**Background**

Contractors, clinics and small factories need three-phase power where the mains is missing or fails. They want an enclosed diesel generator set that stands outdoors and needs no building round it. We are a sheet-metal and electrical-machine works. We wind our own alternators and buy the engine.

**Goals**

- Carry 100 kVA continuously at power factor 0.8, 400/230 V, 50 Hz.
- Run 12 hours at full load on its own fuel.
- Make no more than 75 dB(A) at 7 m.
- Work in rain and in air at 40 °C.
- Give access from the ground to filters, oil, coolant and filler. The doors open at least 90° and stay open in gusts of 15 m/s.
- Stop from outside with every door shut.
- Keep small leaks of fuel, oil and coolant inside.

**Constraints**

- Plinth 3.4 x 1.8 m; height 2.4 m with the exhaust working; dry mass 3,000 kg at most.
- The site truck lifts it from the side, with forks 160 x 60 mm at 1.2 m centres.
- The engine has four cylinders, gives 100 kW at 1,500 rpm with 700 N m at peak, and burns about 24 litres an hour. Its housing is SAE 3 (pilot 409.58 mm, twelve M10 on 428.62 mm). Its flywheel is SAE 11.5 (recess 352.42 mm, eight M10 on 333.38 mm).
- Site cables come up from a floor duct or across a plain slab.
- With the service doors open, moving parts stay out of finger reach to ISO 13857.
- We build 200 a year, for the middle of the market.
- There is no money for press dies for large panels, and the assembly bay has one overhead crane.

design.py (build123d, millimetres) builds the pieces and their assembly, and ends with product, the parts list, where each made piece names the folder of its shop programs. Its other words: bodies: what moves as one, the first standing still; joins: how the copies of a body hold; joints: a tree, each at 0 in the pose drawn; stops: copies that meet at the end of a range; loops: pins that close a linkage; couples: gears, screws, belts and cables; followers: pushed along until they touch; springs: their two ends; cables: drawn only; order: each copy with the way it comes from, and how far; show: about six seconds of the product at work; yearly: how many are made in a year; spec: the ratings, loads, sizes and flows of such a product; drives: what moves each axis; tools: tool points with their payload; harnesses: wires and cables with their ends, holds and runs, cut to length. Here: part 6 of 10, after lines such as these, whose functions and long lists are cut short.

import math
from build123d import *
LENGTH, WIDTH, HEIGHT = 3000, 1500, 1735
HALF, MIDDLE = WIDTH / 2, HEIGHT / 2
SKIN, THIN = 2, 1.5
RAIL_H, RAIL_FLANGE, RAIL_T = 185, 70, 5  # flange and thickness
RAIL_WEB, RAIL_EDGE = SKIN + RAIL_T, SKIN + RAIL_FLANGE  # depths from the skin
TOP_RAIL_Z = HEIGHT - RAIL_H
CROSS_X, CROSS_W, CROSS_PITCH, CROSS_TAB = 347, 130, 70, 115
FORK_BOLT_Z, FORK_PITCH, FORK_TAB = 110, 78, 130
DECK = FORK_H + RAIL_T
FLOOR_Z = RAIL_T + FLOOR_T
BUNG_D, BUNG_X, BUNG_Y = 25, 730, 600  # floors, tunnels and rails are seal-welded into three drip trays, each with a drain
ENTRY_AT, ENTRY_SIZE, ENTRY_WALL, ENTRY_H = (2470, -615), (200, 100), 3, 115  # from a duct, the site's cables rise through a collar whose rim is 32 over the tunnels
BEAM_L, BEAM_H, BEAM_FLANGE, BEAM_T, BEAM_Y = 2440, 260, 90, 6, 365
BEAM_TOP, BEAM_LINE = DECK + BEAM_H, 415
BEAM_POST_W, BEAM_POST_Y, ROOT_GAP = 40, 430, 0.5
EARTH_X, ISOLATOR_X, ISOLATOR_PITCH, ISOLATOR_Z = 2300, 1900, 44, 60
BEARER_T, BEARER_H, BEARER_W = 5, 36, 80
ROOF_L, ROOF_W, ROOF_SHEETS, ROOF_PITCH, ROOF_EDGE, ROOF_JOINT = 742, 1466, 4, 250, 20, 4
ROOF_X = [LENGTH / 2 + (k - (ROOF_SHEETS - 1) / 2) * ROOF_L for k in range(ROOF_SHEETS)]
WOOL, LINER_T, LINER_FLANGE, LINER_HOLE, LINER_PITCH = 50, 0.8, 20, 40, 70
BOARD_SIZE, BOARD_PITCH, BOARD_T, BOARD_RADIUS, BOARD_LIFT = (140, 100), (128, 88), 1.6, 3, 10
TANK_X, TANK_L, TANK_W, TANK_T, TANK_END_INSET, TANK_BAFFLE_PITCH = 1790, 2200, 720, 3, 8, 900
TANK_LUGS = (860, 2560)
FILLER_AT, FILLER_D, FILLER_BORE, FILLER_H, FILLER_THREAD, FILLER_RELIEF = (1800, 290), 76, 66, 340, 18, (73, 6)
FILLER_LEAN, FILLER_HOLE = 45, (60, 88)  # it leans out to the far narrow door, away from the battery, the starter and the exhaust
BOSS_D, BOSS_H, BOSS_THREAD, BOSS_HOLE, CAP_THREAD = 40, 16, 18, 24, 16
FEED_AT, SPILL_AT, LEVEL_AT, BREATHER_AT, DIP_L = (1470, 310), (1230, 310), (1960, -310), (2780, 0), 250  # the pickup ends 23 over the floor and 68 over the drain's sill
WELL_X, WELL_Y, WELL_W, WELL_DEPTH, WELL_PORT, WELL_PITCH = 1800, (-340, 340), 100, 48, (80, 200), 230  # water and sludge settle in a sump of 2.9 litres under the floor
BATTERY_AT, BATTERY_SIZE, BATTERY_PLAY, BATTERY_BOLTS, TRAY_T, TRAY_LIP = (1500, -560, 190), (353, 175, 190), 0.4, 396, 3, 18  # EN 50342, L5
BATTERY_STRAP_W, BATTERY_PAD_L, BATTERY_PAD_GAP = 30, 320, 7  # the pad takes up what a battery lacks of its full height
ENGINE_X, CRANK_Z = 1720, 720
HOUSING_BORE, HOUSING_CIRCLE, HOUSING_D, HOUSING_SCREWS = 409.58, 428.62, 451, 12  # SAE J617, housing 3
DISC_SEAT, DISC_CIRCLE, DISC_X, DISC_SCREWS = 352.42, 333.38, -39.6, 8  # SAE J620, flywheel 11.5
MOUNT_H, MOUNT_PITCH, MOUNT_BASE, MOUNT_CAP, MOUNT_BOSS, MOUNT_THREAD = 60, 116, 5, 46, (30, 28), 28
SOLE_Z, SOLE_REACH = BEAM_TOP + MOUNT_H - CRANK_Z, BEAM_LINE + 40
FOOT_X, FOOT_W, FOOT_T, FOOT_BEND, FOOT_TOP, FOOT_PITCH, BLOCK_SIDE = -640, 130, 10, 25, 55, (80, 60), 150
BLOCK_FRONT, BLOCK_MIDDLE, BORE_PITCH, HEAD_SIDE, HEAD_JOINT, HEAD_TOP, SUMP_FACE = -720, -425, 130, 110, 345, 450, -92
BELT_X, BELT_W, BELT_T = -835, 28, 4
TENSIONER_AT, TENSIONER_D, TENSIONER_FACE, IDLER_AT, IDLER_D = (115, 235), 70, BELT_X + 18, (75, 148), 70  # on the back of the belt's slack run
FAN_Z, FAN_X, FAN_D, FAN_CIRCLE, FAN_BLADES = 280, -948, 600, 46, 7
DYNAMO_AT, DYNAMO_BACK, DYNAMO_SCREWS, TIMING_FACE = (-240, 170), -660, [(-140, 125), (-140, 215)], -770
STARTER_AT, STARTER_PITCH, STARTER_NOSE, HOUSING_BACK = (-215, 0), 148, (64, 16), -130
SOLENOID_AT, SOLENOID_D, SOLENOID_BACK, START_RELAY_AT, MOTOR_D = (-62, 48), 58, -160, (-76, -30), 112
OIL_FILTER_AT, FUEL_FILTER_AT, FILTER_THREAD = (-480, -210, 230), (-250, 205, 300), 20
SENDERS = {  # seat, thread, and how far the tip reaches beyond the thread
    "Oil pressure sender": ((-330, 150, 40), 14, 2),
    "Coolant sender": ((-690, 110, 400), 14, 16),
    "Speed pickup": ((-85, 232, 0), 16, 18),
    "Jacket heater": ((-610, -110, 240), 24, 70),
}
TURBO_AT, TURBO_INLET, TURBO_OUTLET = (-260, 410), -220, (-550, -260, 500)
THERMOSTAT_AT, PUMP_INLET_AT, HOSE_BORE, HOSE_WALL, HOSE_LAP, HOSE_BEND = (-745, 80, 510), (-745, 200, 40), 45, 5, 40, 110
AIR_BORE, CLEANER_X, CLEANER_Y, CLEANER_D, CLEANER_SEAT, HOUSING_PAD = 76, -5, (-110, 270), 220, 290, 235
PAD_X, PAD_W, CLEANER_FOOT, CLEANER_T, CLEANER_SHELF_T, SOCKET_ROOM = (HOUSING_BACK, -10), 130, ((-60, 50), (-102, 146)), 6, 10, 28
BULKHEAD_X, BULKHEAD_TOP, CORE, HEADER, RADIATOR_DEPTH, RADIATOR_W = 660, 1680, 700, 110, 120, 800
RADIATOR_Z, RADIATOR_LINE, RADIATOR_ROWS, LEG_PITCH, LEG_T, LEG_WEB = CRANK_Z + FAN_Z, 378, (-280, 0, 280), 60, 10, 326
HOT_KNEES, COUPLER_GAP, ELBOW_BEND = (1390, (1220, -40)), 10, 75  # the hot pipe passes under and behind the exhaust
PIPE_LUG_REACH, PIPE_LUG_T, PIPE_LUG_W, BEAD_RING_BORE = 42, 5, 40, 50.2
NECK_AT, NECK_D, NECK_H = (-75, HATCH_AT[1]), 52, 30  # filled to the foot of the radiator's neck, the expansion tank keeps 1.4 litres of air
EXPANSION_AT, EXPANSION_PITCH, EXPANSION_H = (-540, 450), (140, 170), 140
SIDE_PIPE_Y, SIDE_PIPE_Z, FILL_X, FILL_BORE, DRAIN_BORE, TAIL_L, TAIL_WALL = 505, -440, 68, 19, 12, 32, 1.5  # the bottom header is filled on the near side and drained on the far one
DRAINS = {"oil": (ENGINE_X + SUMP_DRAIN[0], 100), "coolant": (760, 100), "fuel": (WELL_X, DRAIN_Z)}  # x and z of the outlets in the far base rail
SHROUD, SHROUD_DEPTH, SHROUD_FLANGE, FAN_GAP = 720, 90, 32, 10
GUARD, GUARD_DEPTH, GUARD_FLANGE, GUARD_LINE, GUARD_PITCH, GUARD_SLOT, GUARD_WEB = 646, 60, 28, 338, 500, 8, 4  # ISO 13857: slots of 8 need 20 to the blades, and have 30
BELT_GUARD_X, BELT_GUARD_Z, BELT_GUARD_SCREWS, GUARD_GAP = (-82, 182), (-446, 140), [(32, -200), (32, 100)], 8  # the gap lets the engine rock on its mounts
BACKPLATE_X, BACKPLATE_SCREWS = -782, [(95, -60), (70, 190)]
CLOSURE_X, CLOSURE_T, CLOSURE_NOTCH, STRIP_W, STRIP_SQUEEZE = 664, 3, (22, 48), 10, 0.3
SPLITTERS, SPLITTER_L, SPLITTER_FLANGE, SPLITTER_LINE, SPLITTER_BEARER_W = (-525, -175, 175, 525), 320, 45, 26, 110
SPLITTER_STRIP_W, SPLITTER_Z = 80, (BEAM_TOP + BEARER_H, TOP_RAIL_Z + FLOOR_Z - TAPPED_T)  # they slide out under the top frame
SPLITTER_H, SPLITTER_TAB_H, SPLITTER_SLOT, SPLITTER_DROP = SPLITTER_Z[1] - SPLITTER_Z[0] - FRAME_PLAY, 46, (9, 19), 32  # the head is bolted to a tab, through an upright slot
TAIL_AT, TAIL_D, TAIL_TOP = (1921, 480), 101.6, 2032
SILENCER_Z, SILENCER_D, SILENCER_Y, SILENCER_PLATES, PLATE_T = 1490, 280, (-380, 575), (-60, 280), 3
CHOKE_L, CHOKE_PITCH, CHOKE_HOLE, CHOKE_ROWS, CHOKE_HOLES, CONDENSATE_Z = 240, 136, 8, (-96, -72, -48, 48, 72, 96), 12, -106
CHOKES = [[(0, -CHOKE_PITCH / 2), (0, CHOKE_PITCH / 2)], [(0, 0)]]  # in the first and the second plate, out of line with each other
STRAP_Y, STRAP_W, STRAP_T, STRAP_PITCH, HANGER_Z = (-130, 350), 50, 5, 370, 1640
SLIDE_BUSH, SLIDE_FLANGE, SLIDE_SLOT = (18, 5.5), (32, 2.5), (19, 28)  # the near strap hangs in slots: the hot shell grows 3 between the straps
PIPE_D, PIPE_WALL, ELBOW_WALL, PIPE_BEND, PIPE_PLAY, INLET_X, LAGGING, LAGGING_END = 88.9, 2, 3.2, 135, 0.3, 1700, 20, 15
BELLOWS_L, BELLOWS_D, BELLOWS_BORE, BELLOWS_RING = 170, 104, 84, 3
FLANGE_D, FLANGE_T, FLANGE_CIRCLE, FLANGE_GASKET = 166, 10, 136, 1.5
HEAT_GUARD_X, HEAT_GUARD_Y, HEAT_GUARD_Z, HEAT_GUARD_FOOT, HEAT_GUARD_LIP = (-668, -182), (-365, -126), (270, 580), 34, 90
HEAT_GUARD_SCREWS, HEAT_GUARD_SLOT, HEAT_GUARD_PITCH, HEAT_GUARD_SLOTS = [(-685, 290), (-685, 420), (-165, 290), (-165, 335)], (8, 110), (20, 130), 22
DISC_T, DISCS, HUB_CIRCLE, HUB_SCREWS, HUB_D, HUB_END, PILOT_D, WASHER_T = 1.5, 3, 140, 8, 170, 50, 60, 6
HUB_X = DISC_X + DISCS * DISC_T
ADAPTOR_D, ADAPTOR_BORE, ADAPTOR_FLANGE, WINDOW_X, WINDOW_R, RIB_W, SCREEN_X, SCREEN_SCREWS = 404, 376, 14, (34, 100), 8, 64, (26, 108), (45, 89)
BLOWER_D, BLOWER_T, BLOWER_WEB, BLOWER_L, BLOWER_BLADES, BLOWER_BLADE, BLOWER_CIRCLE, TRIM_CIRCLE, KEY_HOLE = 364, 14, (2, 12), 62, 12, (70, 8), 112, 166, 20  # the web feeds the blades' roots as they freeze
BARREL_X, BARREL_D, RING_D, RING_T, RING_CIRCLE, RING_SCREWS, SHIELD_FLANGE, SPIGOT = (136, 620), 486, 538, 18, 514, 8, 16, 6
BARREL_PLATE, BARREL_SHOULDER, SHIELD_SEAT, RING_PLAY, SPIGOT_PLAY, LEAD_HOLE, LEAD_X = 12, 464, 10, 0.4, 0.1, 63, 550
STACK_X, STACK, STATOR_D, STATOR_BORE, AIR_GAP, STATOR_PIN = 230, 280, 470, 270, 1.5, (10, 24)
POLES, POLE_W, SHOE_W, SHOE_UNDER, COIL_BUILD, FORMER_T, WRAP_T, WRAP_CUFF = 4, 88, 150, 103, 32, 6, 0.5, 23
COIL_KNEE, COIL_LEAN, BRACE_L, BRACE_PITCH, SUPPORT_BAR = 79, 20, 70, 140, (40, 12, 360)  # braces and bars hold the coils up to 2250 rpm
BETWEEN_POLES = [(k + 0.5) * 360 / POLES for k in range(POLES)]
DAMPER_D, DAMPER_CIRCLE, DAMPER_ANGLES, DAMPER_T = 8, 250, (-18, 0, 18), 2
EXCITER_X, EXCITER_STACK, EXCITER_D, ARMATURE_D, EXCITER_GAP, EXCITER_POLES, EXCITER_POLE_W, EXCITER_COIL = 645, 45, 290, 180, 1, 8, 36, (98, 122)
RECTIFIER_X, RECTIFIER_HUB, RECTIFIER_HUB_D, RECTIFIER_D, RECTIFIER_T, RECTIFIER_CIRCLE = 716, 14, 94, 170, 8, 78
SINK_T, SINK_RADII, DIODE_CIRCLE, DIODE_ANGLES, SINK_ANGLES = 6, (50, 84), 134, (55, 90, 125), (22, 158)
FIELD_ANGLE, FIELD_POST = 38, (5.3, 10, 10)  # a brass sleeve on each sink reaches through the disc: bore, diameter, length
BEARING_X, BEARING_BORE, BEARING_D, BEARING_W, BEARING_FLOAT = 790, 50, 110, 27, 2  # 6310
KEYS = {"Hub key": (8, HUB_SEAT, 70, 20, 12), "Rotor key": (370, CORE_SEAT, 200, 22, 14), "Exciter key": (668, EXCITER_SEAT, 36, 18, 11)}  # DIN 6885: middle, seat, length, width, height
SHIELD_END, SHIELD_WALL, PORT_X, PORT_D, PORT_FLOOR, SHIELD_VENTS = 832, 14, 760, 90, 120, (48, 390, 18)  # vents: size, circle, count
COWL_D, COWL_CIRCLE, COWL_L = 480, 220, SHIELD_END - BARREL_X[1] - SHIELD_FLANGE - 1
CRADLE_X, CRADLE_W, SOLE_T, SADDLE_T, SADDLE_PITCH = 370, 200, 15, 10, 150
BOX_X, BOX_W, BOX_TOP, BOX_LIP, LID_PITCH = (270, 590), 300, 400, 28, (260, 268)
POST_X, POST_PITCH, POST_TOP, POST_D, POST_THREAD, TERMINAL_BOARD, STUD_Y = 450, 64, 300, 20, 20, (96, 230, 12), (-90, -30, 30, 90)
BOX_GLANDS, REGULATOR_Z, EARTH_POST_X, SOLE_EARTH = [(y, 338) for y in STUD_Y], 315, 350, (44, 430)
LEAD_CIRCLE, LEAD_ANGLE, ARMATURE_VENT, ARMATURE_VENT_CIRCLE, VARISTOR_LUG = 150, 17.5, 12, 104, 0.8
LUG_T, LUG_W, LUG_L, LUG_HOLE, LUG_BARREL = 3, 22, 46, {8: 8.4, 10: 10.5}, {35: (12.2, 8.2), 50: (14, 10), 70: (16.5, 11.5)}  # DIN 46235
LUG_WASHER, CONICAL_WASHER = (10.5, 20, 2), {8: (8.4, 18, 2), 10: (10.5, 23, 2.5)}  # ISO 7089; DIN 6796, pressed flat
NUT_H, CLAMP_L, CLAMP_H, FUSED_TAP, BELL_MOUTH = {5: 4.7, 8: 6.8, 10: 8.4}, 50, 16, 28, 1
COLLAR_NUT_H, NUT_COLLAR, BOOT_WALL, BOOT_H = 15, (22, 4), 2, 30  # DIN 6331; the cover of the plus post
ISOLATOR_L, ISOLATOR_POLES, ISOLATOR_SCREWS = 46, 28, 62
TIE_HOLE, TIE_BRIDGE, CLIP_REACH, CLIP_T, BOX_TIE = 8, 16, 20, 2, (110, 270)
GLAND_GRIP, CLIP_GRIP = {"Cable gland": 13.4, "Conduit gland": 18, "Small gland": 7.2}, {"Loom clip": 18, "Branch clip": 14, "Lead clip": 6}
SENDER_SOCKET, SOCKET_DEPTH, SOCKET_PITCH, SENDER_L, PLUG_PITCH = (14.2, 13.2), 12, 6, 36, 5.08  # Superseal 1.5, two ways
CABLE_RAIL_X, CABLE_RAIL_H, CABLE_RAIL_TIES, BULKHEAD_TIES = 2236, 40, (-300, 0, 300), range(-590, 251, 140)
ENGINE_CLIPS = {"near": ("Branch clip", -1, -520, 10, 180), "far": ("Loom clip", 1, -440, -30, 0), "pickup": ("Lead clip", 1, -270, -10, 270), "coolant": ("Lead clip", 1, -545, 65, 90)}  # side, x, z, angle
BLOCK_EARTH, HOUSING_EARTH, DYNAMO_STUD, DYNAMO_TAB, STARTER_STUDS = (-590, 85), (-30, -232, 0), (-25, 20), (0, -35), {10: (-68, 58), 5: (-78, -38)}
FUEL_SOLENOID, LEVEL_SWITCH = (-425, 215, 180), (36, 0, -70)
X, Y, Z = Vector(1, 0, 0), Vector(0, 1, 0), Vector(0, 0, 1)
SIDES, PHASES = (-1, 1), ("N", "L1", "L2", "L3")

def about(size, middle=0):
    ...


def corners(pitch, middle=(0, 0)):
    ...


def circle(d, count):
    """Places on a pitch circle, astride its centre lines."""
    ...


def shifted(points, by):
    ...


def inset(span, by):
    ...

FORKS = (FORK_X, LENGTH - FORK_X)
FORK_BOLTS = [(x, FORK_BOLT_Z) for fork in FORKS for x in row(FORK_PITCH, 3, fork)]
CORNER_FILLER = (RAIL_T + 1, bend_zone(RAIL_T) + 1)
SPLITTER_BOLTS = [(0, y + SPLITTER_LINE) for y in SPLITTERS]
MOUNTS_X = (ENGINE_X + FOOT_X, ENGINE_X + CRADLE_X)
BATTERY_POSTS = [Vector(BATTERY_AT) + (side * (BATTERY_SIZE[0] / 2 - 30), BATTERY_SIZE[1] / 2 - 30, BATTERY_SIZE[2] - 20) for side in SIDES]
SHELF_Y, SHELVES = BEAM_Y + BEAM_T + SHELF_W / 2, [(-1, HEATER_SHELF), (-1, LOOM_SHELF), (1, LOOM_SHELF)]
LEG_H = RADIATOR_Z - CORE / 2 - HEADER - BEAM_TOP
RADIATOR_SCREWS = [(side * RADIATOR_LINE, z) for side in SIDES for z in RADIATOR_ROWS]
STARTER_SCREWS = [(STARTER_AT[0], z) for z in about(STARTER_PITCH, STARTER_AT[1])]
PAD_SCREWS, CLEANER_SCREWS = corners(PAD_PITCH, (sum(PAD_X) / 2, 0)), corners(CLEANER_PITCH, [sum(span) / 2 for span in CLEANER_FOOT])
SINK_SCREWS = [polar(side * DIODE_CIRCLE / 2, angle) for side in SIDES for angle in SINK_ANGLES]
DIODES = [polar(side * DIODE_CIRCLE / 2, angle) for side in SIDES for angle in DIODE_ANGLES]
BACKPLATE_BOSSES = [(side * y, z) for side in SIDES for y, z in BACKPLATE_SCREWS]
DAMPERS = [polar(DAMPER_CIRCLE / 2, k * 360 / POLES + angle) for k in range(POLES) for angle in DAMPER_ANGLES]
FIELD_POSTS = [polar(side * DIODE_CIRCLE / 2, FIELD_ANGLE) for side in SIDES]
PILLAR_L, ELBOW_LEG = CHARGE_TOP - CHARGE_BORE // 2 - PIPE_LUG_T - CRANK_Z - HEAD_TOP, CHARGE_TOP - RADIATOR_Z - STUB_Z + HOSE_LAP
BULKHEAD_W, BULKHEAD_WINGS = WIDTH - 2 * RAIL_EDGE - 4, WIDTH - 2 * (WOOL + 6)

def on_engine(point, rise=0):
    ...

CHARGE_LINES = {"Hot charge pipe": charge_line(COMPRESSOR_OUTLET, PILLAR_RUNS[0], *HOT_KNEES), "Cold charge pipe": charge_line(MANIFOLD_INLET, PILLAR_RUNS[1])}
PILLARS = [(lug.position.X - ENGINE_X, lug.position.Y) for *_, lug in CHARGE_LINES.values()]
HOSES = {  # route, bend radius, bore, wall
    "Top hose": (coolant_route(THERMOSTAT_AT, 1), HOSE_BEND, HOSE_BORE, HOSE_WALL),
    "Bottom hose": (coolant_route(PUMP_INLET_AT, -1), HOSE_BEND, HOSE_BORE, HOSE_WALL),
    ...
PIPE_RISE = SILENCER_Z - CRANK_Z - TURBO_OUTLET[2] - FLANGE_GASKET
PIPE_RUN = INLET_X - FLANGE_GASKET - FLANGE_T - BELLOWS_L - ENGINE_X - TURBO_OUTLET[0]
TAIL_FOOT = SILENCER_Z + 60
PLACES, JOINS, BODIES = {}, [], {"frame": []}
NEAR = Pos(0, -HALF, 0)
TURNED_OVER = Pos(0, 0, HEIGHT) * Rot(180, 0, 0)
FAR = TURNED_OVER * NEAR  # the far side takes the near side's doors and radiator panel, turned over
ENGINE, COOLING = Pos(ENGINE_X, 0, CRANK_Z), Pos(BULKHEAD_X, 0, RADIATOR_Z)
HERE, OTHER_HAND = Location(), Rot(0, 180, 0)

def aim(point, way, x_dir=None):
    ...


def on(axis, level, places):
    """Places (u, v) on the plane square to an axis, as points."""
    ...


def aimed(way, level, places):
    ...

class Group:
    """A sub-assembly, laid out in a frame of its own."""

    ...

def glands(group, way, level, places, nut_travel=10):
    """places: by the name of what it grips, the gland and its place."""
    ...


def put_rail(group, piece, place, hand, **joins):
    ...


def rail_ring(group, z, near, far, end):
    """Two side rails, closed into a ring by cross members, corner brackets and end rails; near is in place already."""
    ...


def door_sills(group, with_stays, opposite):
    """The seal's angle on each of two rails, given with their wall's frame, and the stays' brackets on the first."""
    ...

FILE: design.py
def base_frame():
    base = Group("base")
    near = put_rail(base, "Base rail", NEAR, 1)
    tunnels = [base.put_with_nuts("Fork tunnel", Pos(x, 0, 0), "Fork nut strip", FORK_BOLT_Z, weld=near) for x in FORKS]
    floors = base.put("Middle floor", Pos(LENGTH / 2, 0, RAIL_T), [Y * 70, Z * 200], weld=tunnels + near)
    for piece, tunnel, place in zip(("End floor", "Entry floor"), tunnels, (Pos(0, 0, RAIL_T), Pos(LENGTH, 0, RAIL_T) * Rot(0, 0, 180))):
        floors += base.put(piece, place, [Y * 70, Z * 200], weld=[tunnel, *near])
    far, members = rail_ring(base, 0, near, ("Far base rail", Pos(0, HALF, 0), -1), "Base end rail")
    JOINS.extend([copy, far[0], "weld"] for copy in tunnels + floors)  # every seam of the trays runs unbroken, and is tried with water
    for k, x in enumerate(inset((0, LENGTH), SKIN + CORNER_FILLER[0] / 2), 1):
        JOINS.append([floors[k], f"Base end rail-{k}", "weld"])
        for rail, side in zip(near + far, SIDES):
            place = aim((x, side * (HALF - (RAIL_WEB + RAIL_EDGE) / 2), CORNER_FILLER[1] / 2), Y, X)
            base.put("Corner filler", place, X * SIDES[k - 1] * 20, weld=[rail, f"Base end rail-{k}"])
    collar = base.put("Entry collar", Pos(*ENTRY_AT, FLOOR_Z), Z * 200, weld=floors[2:])
    beams = [base.put(piece, Pos(LENGTH / 2, side * BEAM_Y, DECK), Z * 200, weld=tunnels + members)[0] for piece, side in zip(("Beam", "Far beam"), SIDES)]
    for side, z in SHELVES:
        base.put("Loom shelf", Pos(0, side * SHELF_Y, z), Y * side * 100, weld=[beams[side > 0]])
    for beam, side in zip(beams, SIDES):
        base.put("Beam closure", Pos(CLOSURE_X, side * BEAM_Y, DECK) * Rot(0, 0, 90 - 90 * side), Y * side * 100, weld=[beam])
        base.put("Beam post", [Pos(x, side * BEAM_POST_Y, DECK) for x in MOUNTS_X], Y * side * 100, weld=[beam])
    base.put("Splitter bearer", Pos(CROSS_X, 0, BEAM_TOP), weld=beams)
    base.put("Drain stub", aimed(Y, HALF - SKIN, DRAINS.values()), Y * 70, weld=far)
    base.put("Battery tray", Pos(BATTERY_AT), Z * 400, weld=["Middle floor-1"])
    door_sills(base, (NEAR, near), (FAR, far))
    for side in SIDES:
        base.screw("Panel bolt M10x25", Y * side, side * (HALF - SKIN), FORK_BOLTS)
    base.put("Drain plug", aimed(Y, HALF - SKIN, DRAINS.values()), Y * 15)
    base.put("Entry plug", Pos(*ENTRY_AT, FLOOR_Z + ENTRY_H), glue=collar)
    base.screw("Brass bolt M10x35", -Z, BEAM_TOP - BEAM_T, [(EARTH_X, side * BEAM_LINE) for side in SIDES], BEAM_T, "Brass nut")  # on bare metal, with room for the site's earth lug
    for floor, x, y in (("End floor-1", BUNG_X, -BUNG_Y), ("Middle floor-1", LENGTH / 2, BUNG_Y), ("Entry floor-1", LENGTH - BUNG_X, BUNG_Y)):
        base.put("Floor bung", Pos(x, y, RAIL_T), Z * 20, snap=[floor])
    return base


def fuel_tank():
    tank = Group("fuel tank")
    trough = tank.put("Tank trough", Pos(TANK_X, 0, DECK))
    front, back = about(TANK_L - 2 * TANK_END_INSET, TANK_X)
    tank.put("Tank baffle", [Pos(x, 0, DECK) for x in about(TANK_BAFFLE_PITCH, TANK_X)], Z * 300, weld=trough)
    ends = tank.put("Tank end", Pos(front, 0, DECK), -X * 100, weld=trough) + tank.put("Tank end", Pos(back, 0, DECK), X * 100, weld=trough)
    sump = tank.put("Tank sump", Pos(WELL_X, 0, DECK), -Z * 100, weld=trough)
    tank.put("Sump end", Pos(WELL_X, WELL_Y[0] - TANK_T, DECK), -Y * 100, weld=trough + sump)
    tank.put("Sump outlet", Pos(WELL_X, WELL_Y[1], DECK), Y * 100, weld=trough + sump)
    lid = tank.put("Tank lid", Pos(TANK_X, 0, BEAM_TOP), weld=trough + ends)
    tank.put("Tank boss", aimed(Z, BEAM_TOP, [FEED_AT, SPILL_AT, LEVEL_AT, BREATHER_AT]), weld=lid)
    filler = Pos(*FILLER_AT, BEAM_TOP) * Rot(0, 0, 90) * Rot(0, FILLER_LEAN, 0)
    tank.put("Filler neck", filler, weld=lid)
    rail = tank.put("Cable rail", Pos(CABLE_RAIL_X, 0, BEAM_TOP), weld=lid)
    for y in CABLE_RAIL_TIES:
        tank.grip(f"rail {y}", rail, (CABLE_RAIL_X + GLAND_GRIP["Conduit gland"] / 2 + 0.5, y, BEAM_TOP + CABLE_RAIL_H / 2 + 2), Y, "tie")
    tank.put("Tank lug", [Pos(x, side * BEAM_LINE, BEAM_TOP) * Rot(0, 0, 90 - 90 * side) for x in TANK_LUGS for side in SIDES], weld=lid)
    tank.put("Filler cap", filler * Pos(0, 0, FILLER_H), Plane(filler).z_dir * 100)
    for piece, places in (("Dip tube", [FEED_AT, SPILL_AT]), ("Level sender", [LEVEL_AT]), ("Tank elbow", [BREATHER_AT])):
        tank.put(piece, aimed(Z, BEAM_TOP + BOSS_H, places), Z * 300)
    tank.terminal("fuel level", ["Level sender-1"], "Superseal 2", (*LEVEL_AT, BEAM_TOP + BOSS_H + SENDER_L + SOCKET_DEPTH), Z, row=X)
    return tank

def rotor():
    group = Group("rotor", ENGINE, "crankshaft")
    shaft = group.put("Rotor shaft")
    for key, (x, seat, _, _, height) in KEYS.items():
        group.put(key, Pos(x, 0, seat / 2 - 0.6 * height))
    cage, middle = Group("rotor core", ENGINE, "crankshaft"), STACK_X + STACK / 2
    core = cage.put("Rotor core", Pos(STACK_X, 0, 0), press=shaft)
    plates = [cage.put("Damper plate", Pos(x, 0, 0), X * side * 50)[0] for x, side in zip(about(STACK + DAMPER_T, middle), SIDES)]
    cage.put("Damper bar", aimed(X, middle, DAMPERS), X * 300, solder=plates)  # silver-brazed by torch
    group.take(cage, X * 600)
    poles = [Pos(middle, 0, 0) * Rot(k * 360 / POLES, 0, 0) for k in range(POLES)]
    for plate, side in zip(plates, SIDES):
        group.put("Pole former", [pole * Rot(0, 0, 90 - 90 * side) * Pos(STACK / 2 + DAMPER_T, 0, 0) for pole in poles], X * side * 50, glue=[plate])
    group.put("Support bar", [pole * Pos(0, 0, SHOE_UNDER + SUPPORT_BAR[1] / 2) for pole in poles], X * 400, glue=core)
    for pole in poles:
        group.put("Pole coil", pole, "wound", glue=group.put("Pole wrap", pole, "wound", glue=core))
    for x, side in zip(about(BRACE_PITCH, middle), SIDES):
        group.put("Coil brace", [Pos(x, 0, 0) * Rot(angle, 0, 0) for angle in BETWEEN_POLES], X * side * 150, glue=core)
    armature = group.put("Armature core", Pos(EXCITER_X, 0, 0), X * 200, press=shaft)
    group.put("Armature winding", Pos(EXCITER_X, 0, 0), "wound", glue=armature)
    group.put("Rectifier hub", Pos(RECTIFIER_X, 0, 0), X * 100, press=shaft)
    rectifier, face = Group("rectifier", ENGINE, "crankshaft"), RECTIFIER_X + RECTIFIER_HUB + RECTIFIER_T
    rectifier.put("Rectifier disc", Pos(face - RECTIFIER_T, 0, 0))
    rectifier.put("Diode sink", [Pos(face, 0, 0) * Rot(angle, 0, 0) for angle in (0, 180)], X * 20)
    rectifier.put("Varistor", [Pos(face + SINK_T, 0, 0) * Rot(angle, 0, 0) for angle in (0, 180)], X * 20)
    rectifier.screw("Button screw M5x25", X, face + SINK_T + VARISTOR_LUG, SINK_SCREWS, VARISTOR_LUG + SINK_T + RECTIFIER_T)
    rectifier.put("Field post", aimed(-X, face, FIELD_POSTS), -X * 20)
    rectifier.screw("Button screw M5x25", X, face + SINK_T, FIELD_POSTS, SINK_T + FIELD_POST[2])
    for piece, places in (("Reverse diode", DIODES[:3]), ("Forward diode", DIODES[3:])):
        rectifier.put(piece, aimed(X, face + SINK_T, places), X * 20)
    rectifier.wire_up("rectifier")
    group.take(rectifier, X * 100)
    group.screw("Button screw M5x20", X, face, circle(RECTIFIER_CIRCLE, 4))
    group.wire_up("rotor")
    hub = Group("hub and fan", ENGINE, "crankshaft")
    hub.put("Coupling hub", press=shaft)
    hub.put("Shaft fan", Pos(HUB_END, 0, 0), X * 100)
    hub.screw("Cap screw M8x25", X, HUB_END + BLOWER_T, circle(BLOWER_CIRCLE, 4))
    group.take(hub, -X * 200)
    for k in range(DISCS):
        group.put("Coupling disc", Pos(HUB_X - (k + 1) * DISC_T, 0, 0), -X * 30)
    group.put("Disc washer", Pos(DISC_X, 0, 0), -X * 30)
    group.screw("Hex bolt M12x30", -X, DISC_X - WASHER_T, circle(HUB_CIRCLE, HUB_SCREWS))
    group.put("Bearing inner ring", aim((BEARING_X, 0, 0), X), X * 50, press=shaft)
    group.put("Bearing outer ring", aim((BEARING_X, 0, 0), X), None, "frame")
    return group


def alternator():
    group = Group("alternator", ENGINE)
    barrel = group.put("Barrel")
    group.put("Barrel ring", Pos(BARREL_X[0] + RING_T, 0, 0) * Rot(0, 0, 180), -X * 50, weld=barrel)
    group.put("Barrel ring", Pos(BARREL_X[1] - RING_T, 0, 0), X * 50, weld=barrel)
    saddles = group.put("Saddle", [Pos(x, 0, 0) for x in about(SADDLE_PITCH, CRADLE_X)], -Z * 200, weld=barrel)
    group.put("Sole plate", Pos(CRADLE_X, 0, SOLE_Z), -Z * 100, weld=saddles)
    posts, box = [(x, 0) for x in about(POST_PITCH, POST_X)], sum(BOX_X) / 2
    group.put("Terminal post", aimed(Z, POST_TOP, [*posts, (EARTH_POST_X, 0)]), weld=barrel)
    sides = group.put("Terminal box side", [Pos(box, 0, 0) * Rot(0, 0, angle) for angle in (0, 180)], weld=barrel)
    front = group.put("Terminal box front", Pos(BOX_X[0] + SKIN / 2, 0, 0), Z * 300, weld=sides)
    group.put("Terminal box back", Pos(BOX_X[1] - SKIN / 2, 0, 0), Z * 300, weld=sides)  # the last weld: the frame is now relieved, bored and faced
    for side, y in zip(sides, about(-LID_PITCH[1])):
        group.put("Clinch nut M6", aimed(-Z, BOX_TOP - SKIN, [(x, y) for x in about(LID_PITCH[0], box)]), [-Z * 10, -Y * y], press=[side])
    group.put("Lead bush", Pos(LEAD_X, 0, BARREL_D / 2), Z * 200, glue=barrel)
    stator = Group("stator", ENGINE)
    core = stator.put("Stator core", Pos(STACK_X, 0, 0), press=barrel)
    liners = stator.put("Slot insulation", Pos(STACK_X, 0, 0), "threaded", glue=core)
    stator.put("Stator winding", Pos(STACK_X, 0, 0), "wound", glue=liners)
    group.take(stator, -X * 480)
    for side in SIDES:
        group.put("Stator pin", aim((STACK_X + STACK / 2, side * BARREL_D / 2, 0), -Y * side), Y * side * 30, press=barrel + core)
    group.take(rotor(), -X * 720)
    shield = Group("end shield", ENGINE)
    casting = shield.put("End shield")
    shield.put("Bearing O-ring", aim((BEARING_X + BEARING_W / 2, 0, 0), X), -X * 200, press=["Bearing outer ring-1"])  # it lies in its groove, squeezed by a sixth
    field = Group("exciter field", ENGINE)
    core = field.put("Exciter core", Pos(EXCITER_X, 0, 0), press=casting)
    field.put("Exciter coil", [Pos(EXCITER_X + EXCITER_STACK / 2, 0, 0) * Rot(k * 360 / EXCITER_POLES, 0, 0) for k in range(EXCITER_POLES)], "wound", glue=core)
    field.wire_up("exciter")
    shield.take(field, -X * 100)
    shield.wire_up("end shield")
    group.take(shield, X * 220)
    group.screw("Cap screw M10x35", X, BARREL_X[1] + SHIELD_FLANGE, circle(RING_CIRCLE, RING_SCREWS))
    group.put("Adaptor", HERE, -X * 220)
    group.screw_round("Cap screw M10x35", -X, BARREL_X[0] - SHIELD_FLANGE, circle(RING_CIRCLE, RING_SCREWS))
    cowl = Group("cowl", ENGINE * Pos(SHIELD_END, 0, 0))
    cowl.put("Cowl band", HERE, -X * 50, weld=cowl.put("Cowl grille"))
    group.take(cowl, X * 220)
    group.screw("Button screw M8x16", X, SHIELD_END + SKIN, circle(COWL_CIRCLE, 4))
    terminals = Group("terminal board", ENGINE * Pos(POST_X, 0, POST_TOP))
    terminals.put("Terminal board")
    terminals.screw("Brass bolt M10x55", -Z, 0, [(0, y) for y in STUD_Y], TERMINAL_BOARD[2], "Collar nut")
    group.take(terminals, Z * 150)
    group.screw("Flange bolt M8x25", Z, POST_TOP + TERMINAL_BOARD[2], posts)
    fixings, lift = corners(BOARD_PITCH, (0, REGULATOR_Z)), BOX_X[0] + SKIN + BOARD_LIFT
    group.put("Board standoff", aimed(X, BOX_X[0], fixings), -X * 20, press=front)
    group.put("Regulator board", aim((lift, 0, REGULATOR_Z), X, Y), [X * 20, Z * 160])
    group.screw("Button screw M4x8", X, lift + BOARD_T, fixings, onward=[X * 25, Z * 160])
    for side in SIDES:
        seat = Vector(BOX_X[0] + SKIN, side * BOX_TIE[0], BOX_TIE[1])
        group.grip(f"box tie {side}", group.put("Tie mount", aim(seat, X, Z), [X * 20, -Y * side * 20, Z * 160], glue=front), seat + X * 8.5, Z, "tie")
    glands(group, X, BOX_X[1], {f"{phase} out": ("Cable gland", place) for phase, place in zip(PHASES, BOX_GLANDS)})
    for phase, y in zip(PHASES, STUD_Y):  # the lugs lie palm to palm between two nuts: the board bears none of their pressure, the stud none of their current
        seat = Vector(POST_X, y, POST_TOP + TERMINAL_BOARD[2] + COLLAR_NUT_H + LUG_T)
        group.lug(f"{phase} under", 50, 10, seat, Z, X.rotate(Axis.Z, -math.copysign(8 if y in STUD_Y[1:3] else 30, y)), upside_down=True)
        group.lug(f"{phase} stud", 70, 10, seat, Z, X)
        if phase == "N":
            seat += Z * LUG_T
            group.lug("star point", 35, 10, seat, Z, -X)
        group.stud_nut(seat, Z)
    group.lug("earth post", 35, 8, (EARTH_POST_X, 0, POST_TOP), Z, -Y)
    group.screw("Terminal screw M8x20", Z, POST_TOP + LUG_T, [(EARTH_POST_X, 0)])
    group.wire_up("alternator")
    return group


def power_unit():
    unit = Group("engine and alternator", ENGINE)
    unit.put("Engine")
    for piece in ("Rocker cover", "Sump", "Turbocharger", "Injection pump"):
        unit.put(piece, HERE, None)
    unit.put("Crankshaft", HERE, None, "crankshaft")
    unit.put("Fan drive", Pos(0, 0, FAN_Z), None, "fan")
    unit.put("Starter", Pos(HOUSING_BACK, *STARTER_AT), [-X * 40, -Y * 150])
    unit.put("Start relay", Pos(HOUSING_BACK, *STARTER_AT), None)
    unit.screw("Hex bolt M10x25", -X, HOUSING_BACK - 10, STARTER_SCREWS)
    for piece, side in zip(("Belt backplate", "Far belt backplate"), SIDES):
        unit.put(piece, Pos(BACKPLATE_X, 0, 0), Y * side * 150)
    unit.screw("Hex bolt M8x20", -X, BACKPLATE_X - SKIN, BACKPLATE_BOSSES)
    unit.put("Charging alternator", HERE, -X * 220)
    unit.put("Charging pulley", Pos(0, *DYNAMO_AT), None, "charging pulley")
    unit.screw("Hex bolt M10x25", -X, TIMING_FACE - 10, DYNAMO_SCREWS)
    unit.put("Belt tensioner", HERE, -X * 100)
    unit.put("Idler", Pos(0, *IDLER_AT), None, "idler")
    unit.screw("Hex bolt M10x70", -X, TENSIONER_FACE, [TENSIONER_AT])
    unit.put("Fan belt", Pos(BELT_X, 0, 0), "wound")  # laid on with the tensioner held back
    unit.put("Fan", Pos(FAN_X, 0, FAN_Z), -X * 50, "fan")
    unit.screw("Hex bolt M8x20", -X, FAN_X - 4, shifted(circle(FAN_CIRCLE, 4), (0, FAN_Z)), body="fan")
    unit.put("Oil filter", Pos(OIL_FILTER_AT), [-Z * 20, -Y * 200])
    unit.put("Fuel filter", Pos(FUEL_FILTER_AT), [-Z * 20, Y * 200])
    for piece, (point, _, tip) in SENDERS.items():
        way = Y * math.copysign(1, point[1])
        sender, plugged = unit.put(piece, aim(point, way, X), way * (15 + tip)), piece != "Jacket heater"
        unit.terminal(piece.lower(), sender, "Superseal 2" if plugged else "mould", Vector(point) + way * (SENDER_L + SOCKET_DEPTH * plugged), way, row=X)
    engine_terminals(unit)
    for name, angle in (("far", 0), ("near", 180)):
        side, foot = (-1 if angle else 1), Group(f"{name} engine foot", ENGINE * Pos(FOOT_X, 0, 0) * Rot(0, 0, angle))
        foot.put("Foot gusset", Pos(0, BLOCK_SIDE + FOOT_T, SOLE_Z + FOOT_T), X * 100, weld=foot.put("Engine foot"))
        unit.take(foot, Y * side * 100)
        unit.screw("Hex bolt M12x30", Y * side, side * (BLOCK_SIDE + FOOT_T), corners(FOOT_PITCH, (FOOT_X, 0)))
    unit.take(alternator(), X * 100)
    unit.screw_round("Cap screw M10x35", X, ADAPTOR_FLANGE, circle(HOUSING_CIRCLE, HOUSING_SCREWS))
    for y, z in circle(DISC_CIRCLE, DISC_SCREWS):  # through the adaptor's windows
        unit.put("Cap screw M10x25", aim((HUB_X, y, z), X), [X * 123.5, Vector(0, y, z) * 0.6], "crankshaft")
    for side in SIDES:
        unit.put("Adaptor screen", Rot(90 - 90 * side, 0, 0), Y * side * 260)
        unit.screw("Button screw M6x12", Y * side, side * (ADAPTOR_D / 2 + THIN), [(x, 0) for x in SCREEN_SCREWS])
    bracket = Group("cleaner bracket", ENGINE)
    bracket.put("Cleaner shelf", weld=bracket.put("Cleaner bracket"))
    unit.take(bracket, Z * 320)
    unit.screw("Hex bolt M10x25", Z, HOUSING_PAD + CLEANER_T, PAD_SCREWS, onward=[Z * 60])
    hose(unit, "Air hose", X * 50)
    unit.put("Air cleaner", HERE, [Y * 50, Z * 300])
    for side in SIDES:
        unit.screw("Flange bolt M8x25", -Z, CLEANER_SEAT - CLEANER_SHELF_T, [(x, y) for x, y in CLEANER_SCREWS if side * y > 0], onward=[Y * side * 200])
    clips(unit, "Air hose", "Air clip", ["Turbocharger-1", "Air cleaner-1"])
    unit.joint("crankshaft", "frame", (0, 0, 0), X)
    unit.joint("fan", "frame", (BELT_X, 0, FAN_Z), X)
    unit.joint("charging pulley", "frame", (BELT_X, *DYNAMO_AT), X)
    unit.joint("idler", "frame", (BELT_X, *IDLER_AT), X)
    return unit


def engine_terminals(unit):
    main, control = (Vector(HOUSING_BACK + SOLENOID_BACK, *shifted([at], STARTER_AT)[0]) for at in STARTER_STUDS.values())
    unit.put("Brass washer M10", aim(main, -X), -X * 22)
    main -= X * LUG_WASHER[2]
    unit.lug("starter", 70, 10, main, -X, -Y)
    unit.lug("charge", 35, 10, main - X * LUG_T, -X, Z)
    unit.stud_nut(main - X * LUG_T, -X)
    unit.put("Lock nut M5", aim(control, -X), -X * 12)
    unit.terminal("start relay coil", ["Start relay-1"], "ring M5", control, -Y, row=-X)
    stud, tab = on(X, DYNAMO_BACK, shifted([DYNAMO_STUD, DYNAMO_TAB], DYNAMO_AT))
    unit.lug("B+", 35, 8, stud, X, -Y)
    unit.put("Lock nut M8", aim(stud + X * LUG_T, X), X * 20)
    unit.terminal("D+", ["Charging alternator-1"], "spade 6.3", tab + X * 4, X, row=Y)
    unit.terminal("fuel solenoid", ["Injection pump-1"], "Superseal 2", Vector(FUEL_SOLENOID) + X * SOCKET_DEPTH, X, row=Y)
    unit.lug("housing", 70, 10, HOUSING_EARTH, -Y, -Z)
    unit.put("Conical washer M10", aim(Vector(HOUSING_EARTH) - Y * LUG_T, -Y), -Y * 20)
    unit.screw("Hex bolt M10x25", -Y, HOUSING_EARTH[1] - LUG_T - CONICAL_WASHER[10][2], [HOUSING_EARTH[::2]])
    unit.screw("Hex bolt M8x20", -Y, -BLOCK_SIDE, [BLOCK_EARTH])
    unit.terminal("block", ["Engine-1"], "ring M8", on(Y, -BLOCK_SIDE, [BLOCK_EARTH])[0], X, row=-Y)
    for name, (piece, side, x, z, angle) in ENGINE_CLIPS.items():
        place = aim((x, side * BLOCK_SIDE, z), Y * side, X.rotate(Axis.Y, -angle))
        unit.grip(f"{name} clip", unit.put(piece, place, Y * side * 30), (place * Pos(CLIP_REACH, 0, CLIP_GRIP[piece] / 2 + CLIP_T + 0.2)).position, Plane(place).y_dir)
        unit.screw("Hex bolt M8x20", Y * side, side * (BLOCK_SIDE + CLIP_T), [(x, z)])


def hose(group, piece, way):
    group.put(piece, group.frame.inverse() * Pos(HOSES[piece][0][0]), way)


def clips(group, piece, clip, stubs):
    route = HOSES[piece][0]
    for (end, onward), stub in zip((route[:2], route[:-3:-1]), stubs):
        along = (onward - end).normalized()
        group.put(clip, group.frame.inverse() * aim(end + along * 12, along), "opened", clamp=[f"{piece}-1"])
        JOINS.append([f"{piece}-1", stub, "press"])  # pushed on by hand, and held by the clip


def cooling_pack():
    pack, foot = Group("cooling pack", COOLING), BEAM_TOP - RADIATOR_Z
    pack.put("Radiator")
    pack.put("Charge cooler", HERE, None)
    pack.put("Radiator cap", Pos(*NECK_AT, CORE / 2 + HEADER + NECK_H))
    pack.put("Radiator leg", [Pos(-RADIATOR_DEPTH / 2, 0, foot) * Rot(0, 0, angle) for angle in (0, 180)], -Z * 50)
    pack.screw("Hex bolt M10x25", -Z, foot + LEG_H - LEG_T, corners((LEG_PITCH, 2 * RADIATOR_LINE), (-RADIATOR_DEPTH / 2, 0)))
    wall = pack.put("Bulkhead", HERE, X * 100)
    pack.put("Bulkhead side strip", [aim((-24, side * BULKHEAD_WINGS / 2, MIDDLE - RADIATOR_Z), Y * side, X) for side in SIDES], -X * 20, glue=wall)
    pack.put("Bulkhead top strip", Pos(-24, 0, BULKHEAD_TOP - RADIATOR_Z), glue=wall)
    shroud = Group("shroud", COOLING * Pos(SKIN, 0, 0))
    shroud.put("Clinch nut M6", aimed(-X, SHROUD_DEPTH - SKIN, corners((2 * GUARD_LINE, GUARD_PITCH))), -X * 10, press=shroud.put("Fan shroud"))
    pack.take(shroud, X * 100)
    pack.screw("Hex bolt M8x20", X, 2 * SKIN, RADIATOR_SCREWS)
    hose(pack, "Fill hose", X * 40)
    tank = pack.put("Expansion tank", Pos(SKIN, *EXPANSION_AT), [Z * (TAIL_L + 2), X * 100])
    pack.terminal("coolant level", tank, "Superseal 2", Vector(SKIN, *EXPANSION_AT) + LEVEL_SWITCH - Z * SOCKET_DEPTH, -Z, row=X)
    pack.screw("Button screw M6x16", X, SKIN + 3, corners(EXPANSION_PITCH, EXPANSION_AT), SKIN + 3)
    clips(pack, "Fill hose", "Fill clip", ["Radiator-1", "Expansion tank-1"])
    return pack


def fan_guards(machine):
    face = BULKHEAD_X + SKIN + SHROUD_DEPTH
    for name, side in zip(("near", "far"), SIDES):
        guard = Group(f"{name} fan guard", Pos(face, 0, RADIATOR_Z) * Rot(90 - 90 * side, 0, 0))
        guard.put("Clinch nut M6", aimed(-Y, GUARD / 2 - SKIN, [(x, side * z) for x, z in BELT_GUARD_SCREWS]), -Y * 10, press=guard.put("Fan guard"))
        machine.take(guard, Y * side * 400)
        machine.screw("Button screw M6x12", X, face + SKIN, [(side * GUARD_LINE, z) for z in about(GUARD_PITCH, RADIATOR_Z)])
        machine.put("Belt guard" if side < 0 else "Far belt guard", Pos(face, side * (GUARD + SKIN) / 2, RADIATOR_Z), Y * side * 100)
        machine.screw("Button screw M6x12", Y * side, side * (GUARD / 2 + SKIN), shifted(BELT_GUARD_SCREWS, (face, RADIATOR_Z)))


def battery(machine):
    x, y, z = BATTERY_AT
    machine.put("Battery", Pos(BATTERY_AT), Z * 200)
    strap = Group("battery strap", Pos(BATTERY_AT))
    strap.put("Battery pad", aim((0, 0, BATTERY_SIZE[2] + BATTERY_PAD_GAP), -Z, Y), -Z * 20, glue=strap.put("Battery strap"))
    machine.take(strap, Z * 200)
    machine.screw("Hex bolt M8x20", Z, z + TRAY_T, [(u, y) for u in about(BATTERY_BOLTS, x)], 2 * TRAY_T, nut_onward=[-Y * 104])
    machine.put("Isolator bracket", Pos(ISOLATOR_X, -BEAM_LINE, BEAM_TOP))
    machine.screw("Hex bolt M10x25", Z, BEAM_TOP + TRAY_T, [(u, -BEAM_LINE) for u in about(ISOLATOR_PITCH, ISOLATOR_X)], TRAY_T + BEAM_T)
    at = (ISOLATOR_X, -BEAM_LINE - 44, BEAM_TOP + ISOLATOR_Z)
    body = machine.put("Isolator", aim(at, -Y, X), Y * 40)
    key = machine.put("Isolator key", aim(at, -Y, X), None, "isolator key")
    machine.screw("Button screw M5x10", -Y, -BEAM_LINE - 35, [(u, at[2]) for u in about(ISOLATOR_SCREWS, ISOLATOR_X)])
    machine.joint("isolator key", "frame", at, Y, 90, holds_by=body + key)
    for name, post, along in zip(("plus", "minus"), BATTERY_POSTS, (Y, X)):
        clamp = machine.put(f"{name.title()} clamp", aim(post, Z, along), Z * 50, clamp=["Battery-1"])
        machine.terminal(name, clamp, "screw", post + along * CLAMP_L + Z * CLAMP_H / 2, along)
        if name == "plus":
            tap = post - X * FUSED_TAP + Z * CLAMP_H
            machine.terminal("fused tap", clamp, "ring M5", tap, -X, row=Z)
            machine.put("Lock nut M5", Pos(tap), Z * 12)
    for name, side, along in (("isolator in", -1, -X), ("isolator out", 1, Z)):
        seat = Vector(at) + (side * ISOLATOR_POLES / 2, ISOLATOR_L, 0)
        machine.lug(name, 70, 10, seat, Y, along)
        machine.screw("Terminal screw M10x20", Y, seat.Y + LUG_T, [(seat.X, seat.Z)])


def earth_lugs(machine):
    for name, side in zip(("near beam", "far beam"), SIDES):
        seat = Vector(EARTH_X, side * BEAM_LINE, BEAM_TOP + NUT_H[10])
        machine.lug(name, 35, 10, seat, Z, Y * side)
        machine.stud_nut(seat, Z)
    place, level = shifted([SOLE_EARTH], (MOUNTS_X[1], 0)), BEAM_TOP + MOUNT_H + SOLE_T
    machine.lug("sole", 35, 10, (*place[0], level), Z, Y)
    machine.screw("Terminal screw M10x20", Z, level + LUG_T, place)


def silencer():
    group = Group("silencer", Pos(TAIL_AT[0], 0, SILENCER_Z))
    shell = group.put("Silencer shell")
    for piece, y, places, side in zip(("First baffle plate", "Second baffle plate"), SILENCER_PLATES, CHOKES, SIDES):
        baffle = Group(piece.lower(), group.frame * Pos(0, y, 0))
        baffle.put("Choke tube", aimed(Y, 0, places), Y * CHOKE_L, weld=baffle.put(piece, weld=shell))
        group.take(baffle, Y * side * 500)
    near, far = inset(SILENCER_Y, 8)
    group.put("Silencer end", Pos(0, near, 0), -Y * 50, weld=shell)
    drain = aim((0, far + PLATE_T / 2, CONDENSATE_Z), Y)
    group.put("Tank boss", drain, Y * 50, weld=group.put("Silencer drain end", Pos(0, far, 0), Y * 50, weld=shell))
    mouth = aim((INLET_X - TAIL_AT[0], TURBO_AT[0], 0), X)
    group.put("Exhaust flange", mouth, -X * 50, weld=group.put("Inlet pipe", mouth, -X * 100, weld=shell))
    group.put("Tail pipe", Pos(0, TAIL_AT[1], TAIL_FOOT - SILENCER_Z), weld=shell)
    group.put("Silencer strap", [Pos(0, y, 0) for y in STRAP_Y], -Z * 300, weld=shell)
    group.put("Drain plug", drain * Pos(0, 0, BOSS_H), Y * 15)
    return group


def top_frame():
    top = Group("top frame")
    near = put_rail(top, "Top rail", TURNED_OVER * Pos(0, HALF, 0), -1)
    bearers = top.put("Silencer bearer", [Pos(x, 0, HANGER_Z) for x in about(STRAP_PITCH, TAIL_AT[0])], Y * 100, weld=near)
    far, members = rail_ring(top, TOP_RAIL_Z, near, ("Far top rail", FAR, 1), "Top end rail")
    strip = top.put("Splitter strip", Pos(CROSS_X, 0, SPLITTER_Z[1]), -Z * 100, weld=members[:1])
    top.put("Splitter tab", [Pos(CROSS_X, y, SPLITTER_Z[1]) for y in SPLITTERS], -Z * 100, weld=strip)
    JOINS.extend([bearer, far[0], "weld"] for bearer in bearers)
    top.put("Roof bow", [Pos(x + ROOF_L / 2, 0, HEIGHT) for x in ROOF_X[:-1]], weld=near + far)
    door_sills(top, (FAR, far), (NEAR, near))
    top.take(silencer(), -Z * 500)
    sliding, fixed = ([(x, y) for x in about(STRAP_PITCH, TAIL_AT[0])] for y in STRAP_Y)
    top.put("Slide bush", aimed(Z, HANGER_Z, sliding), Z * 50)
    for places, grip in ((fixed, BEARER_T), (sliding, SLIDE_BUSH[1] + SLIDE_FLANGE[1])):
        top.screw("Hex bolt M10x25", -Z, HANGER_Z - STRAP_T, places, STRAP_T + grip, "Metal lock nut")
    top.put("Silencer lagging", Pos(TAIL_AT[0], 0, SILENCER_Z), "wound", tie=["Silencer shell-1"])
    return top


def exhaust(machine):
    outlet, mouth, under_rail = on_engine(TURBO_OUTLET), (TURBO_AT[0], SILENCER_Z), [-Y * 200, -Z * 60]
    machine.put("Exhaust gasket", [Pos(outlet), aim((INLET_X, *mouth), -X)], under_rail)
    run = Group("exhaust pipe", Pos(outlet + Z * FLANGE_GASKET))
    bend = run.put("Exhaust pipe")
    run.put("Exhaust flange", HERE, -Z * 50, weld=bend)
    end = aim((PIPE_RUN, 0, PIPE_RISE), X)
    joint = Group("expansion joint", run.frame * end)  # nickel-brazed in the furnace: the plies are too thin for an arc
    bellows = joint.put("Exhaust bellows", braze=joint.put("Bellows ring", weld=bend))
    joint.put("Exhaust flange", Pos(0, 0, BELLOWS_L), braze=bellows)
    run.take(joint, X * 50)
    run.put("Pipe lagging", HERE, "wound", tie=bend)
    machine.take(run, under_rail)
    for side in SIDES:
        pair, aside = [(y, other) for y, other in circle(FLANGE_CIRCLE, 4) if side * y > 0], [Y * side * 50]
        machine.screw("Exhaust bolt M10x25", Z, outlet.Z + FLANGE_GASKET + FLANGE_T, [(outlet.X + x, outlet.Y + y) for y, x in pair], onward=aside)
        machine.screw("Exhaust bolt M10x35", -X, INLET_X - FLANGE_GASKET - FLANGE_T, shifted(pair, mouth), 2 * FLANGE_T + FLANGE_GASKET, "Exhaust nut", onward=aside, nut_onward=[*aside, -X * 80])
    machine.put("Bellows jacket", run.frame * end, "wound", tie=bellows)  # wrapped round and laced
    machine.put("Heat guard", ENGINE, -Y * 300)
    machine.screw("Hex bolt M8x20", -Y, HEAT_GUARD_Y[1] - THIN, shifted(HEAT_GUARD_SCREWS, (ENGINE_X, CRANK_Z)))

def charge_air(machine):
    machine.put("Pipe pillar", [ENGINE * Pos(*at, HEAD_TOP) for at in PILLARS], Z * 600)
    for (piece, (route, corner, lug)), stub in zip(CHARGE_LINES.items(), ("Turbocharger-1", "Engine-1")):
        run, foot, head = Group(piece.lower()), Pos(route[0] - Z * (HOSE_LAP + COUPLER_GAP)), corner * Pos(0, 0, -ELBOW_LEG)
        tube = run.put(piece, Pos(route[0]))
        for end, onward in (route[:2], route[:-3:-1]):
            inward = (onward - end).normalized()
            run.put("Bead ring", aim(end, inward), -inward * 20, weld=tube)
        run.put("Pipe lug", lug, -Z * 50, weld=tube)
        coupler = run.put("Charge coupler", foot, -Z * 50, press=[*tube, stub])  # pushed on by hand over the beads, and held by the clips
        elbow = run.put("Charge elbow", head, -Plane(corner).x_dir * 50, press=[*tube, "Charge cooler-1"])
        machine.take(run, Z * 400)
        machine.screw("Flange bolt M8x25", Z, lug.position.Z + PIPE_LUG_T, [(lug.position.X, lug.position.Y)])
        machine.put("Charge clip", [foot * Pos(0, 0, z) for z in inset((0, 2 * HOSE_LAP + COUPLER_GAP), HOSE_LAP / 2)], "opened", clamp=coupler)
        machine.put("Charge clip", [head * Pos(0, 0, HOSE_LAP / 2), corner * aim(X * (ELBOW_LEG - HOSE_LAP / 2), X, Z)], "opened", clamp=elbow)


def splitters(machine):
    for k, y in enumerate(SPLITTERS):
        splitter = Group(f"splitter {k + 1}", Pos(CROSS_X, y, 0))
        core = splitter.put("Splitter", Pos(0, 0, SPLITTER_Z[0]))
        for start, side in zip((-WOOL, SKIN), SIDES):
            splitter.put("Splitter wool", Pos(0, start, SPLITTER_Z[0] + SPLITTER_H / 2), Y * side * 60, glue=core)
        machine.take(splitter, -X * 600)
        machine.screw("Flange bolt M8x25", Y, y + SKIN, [(CROSS_X, SPLITTER_Z[1] - SPLITTER_DROP)], onward=[-X * 400])
    machine.screw("Flange bolt M8x25", Z, SPLITTER_Z[0] + SKIN, shifted(SPLITTER_BOLTS, (CROSS_X, 0)))
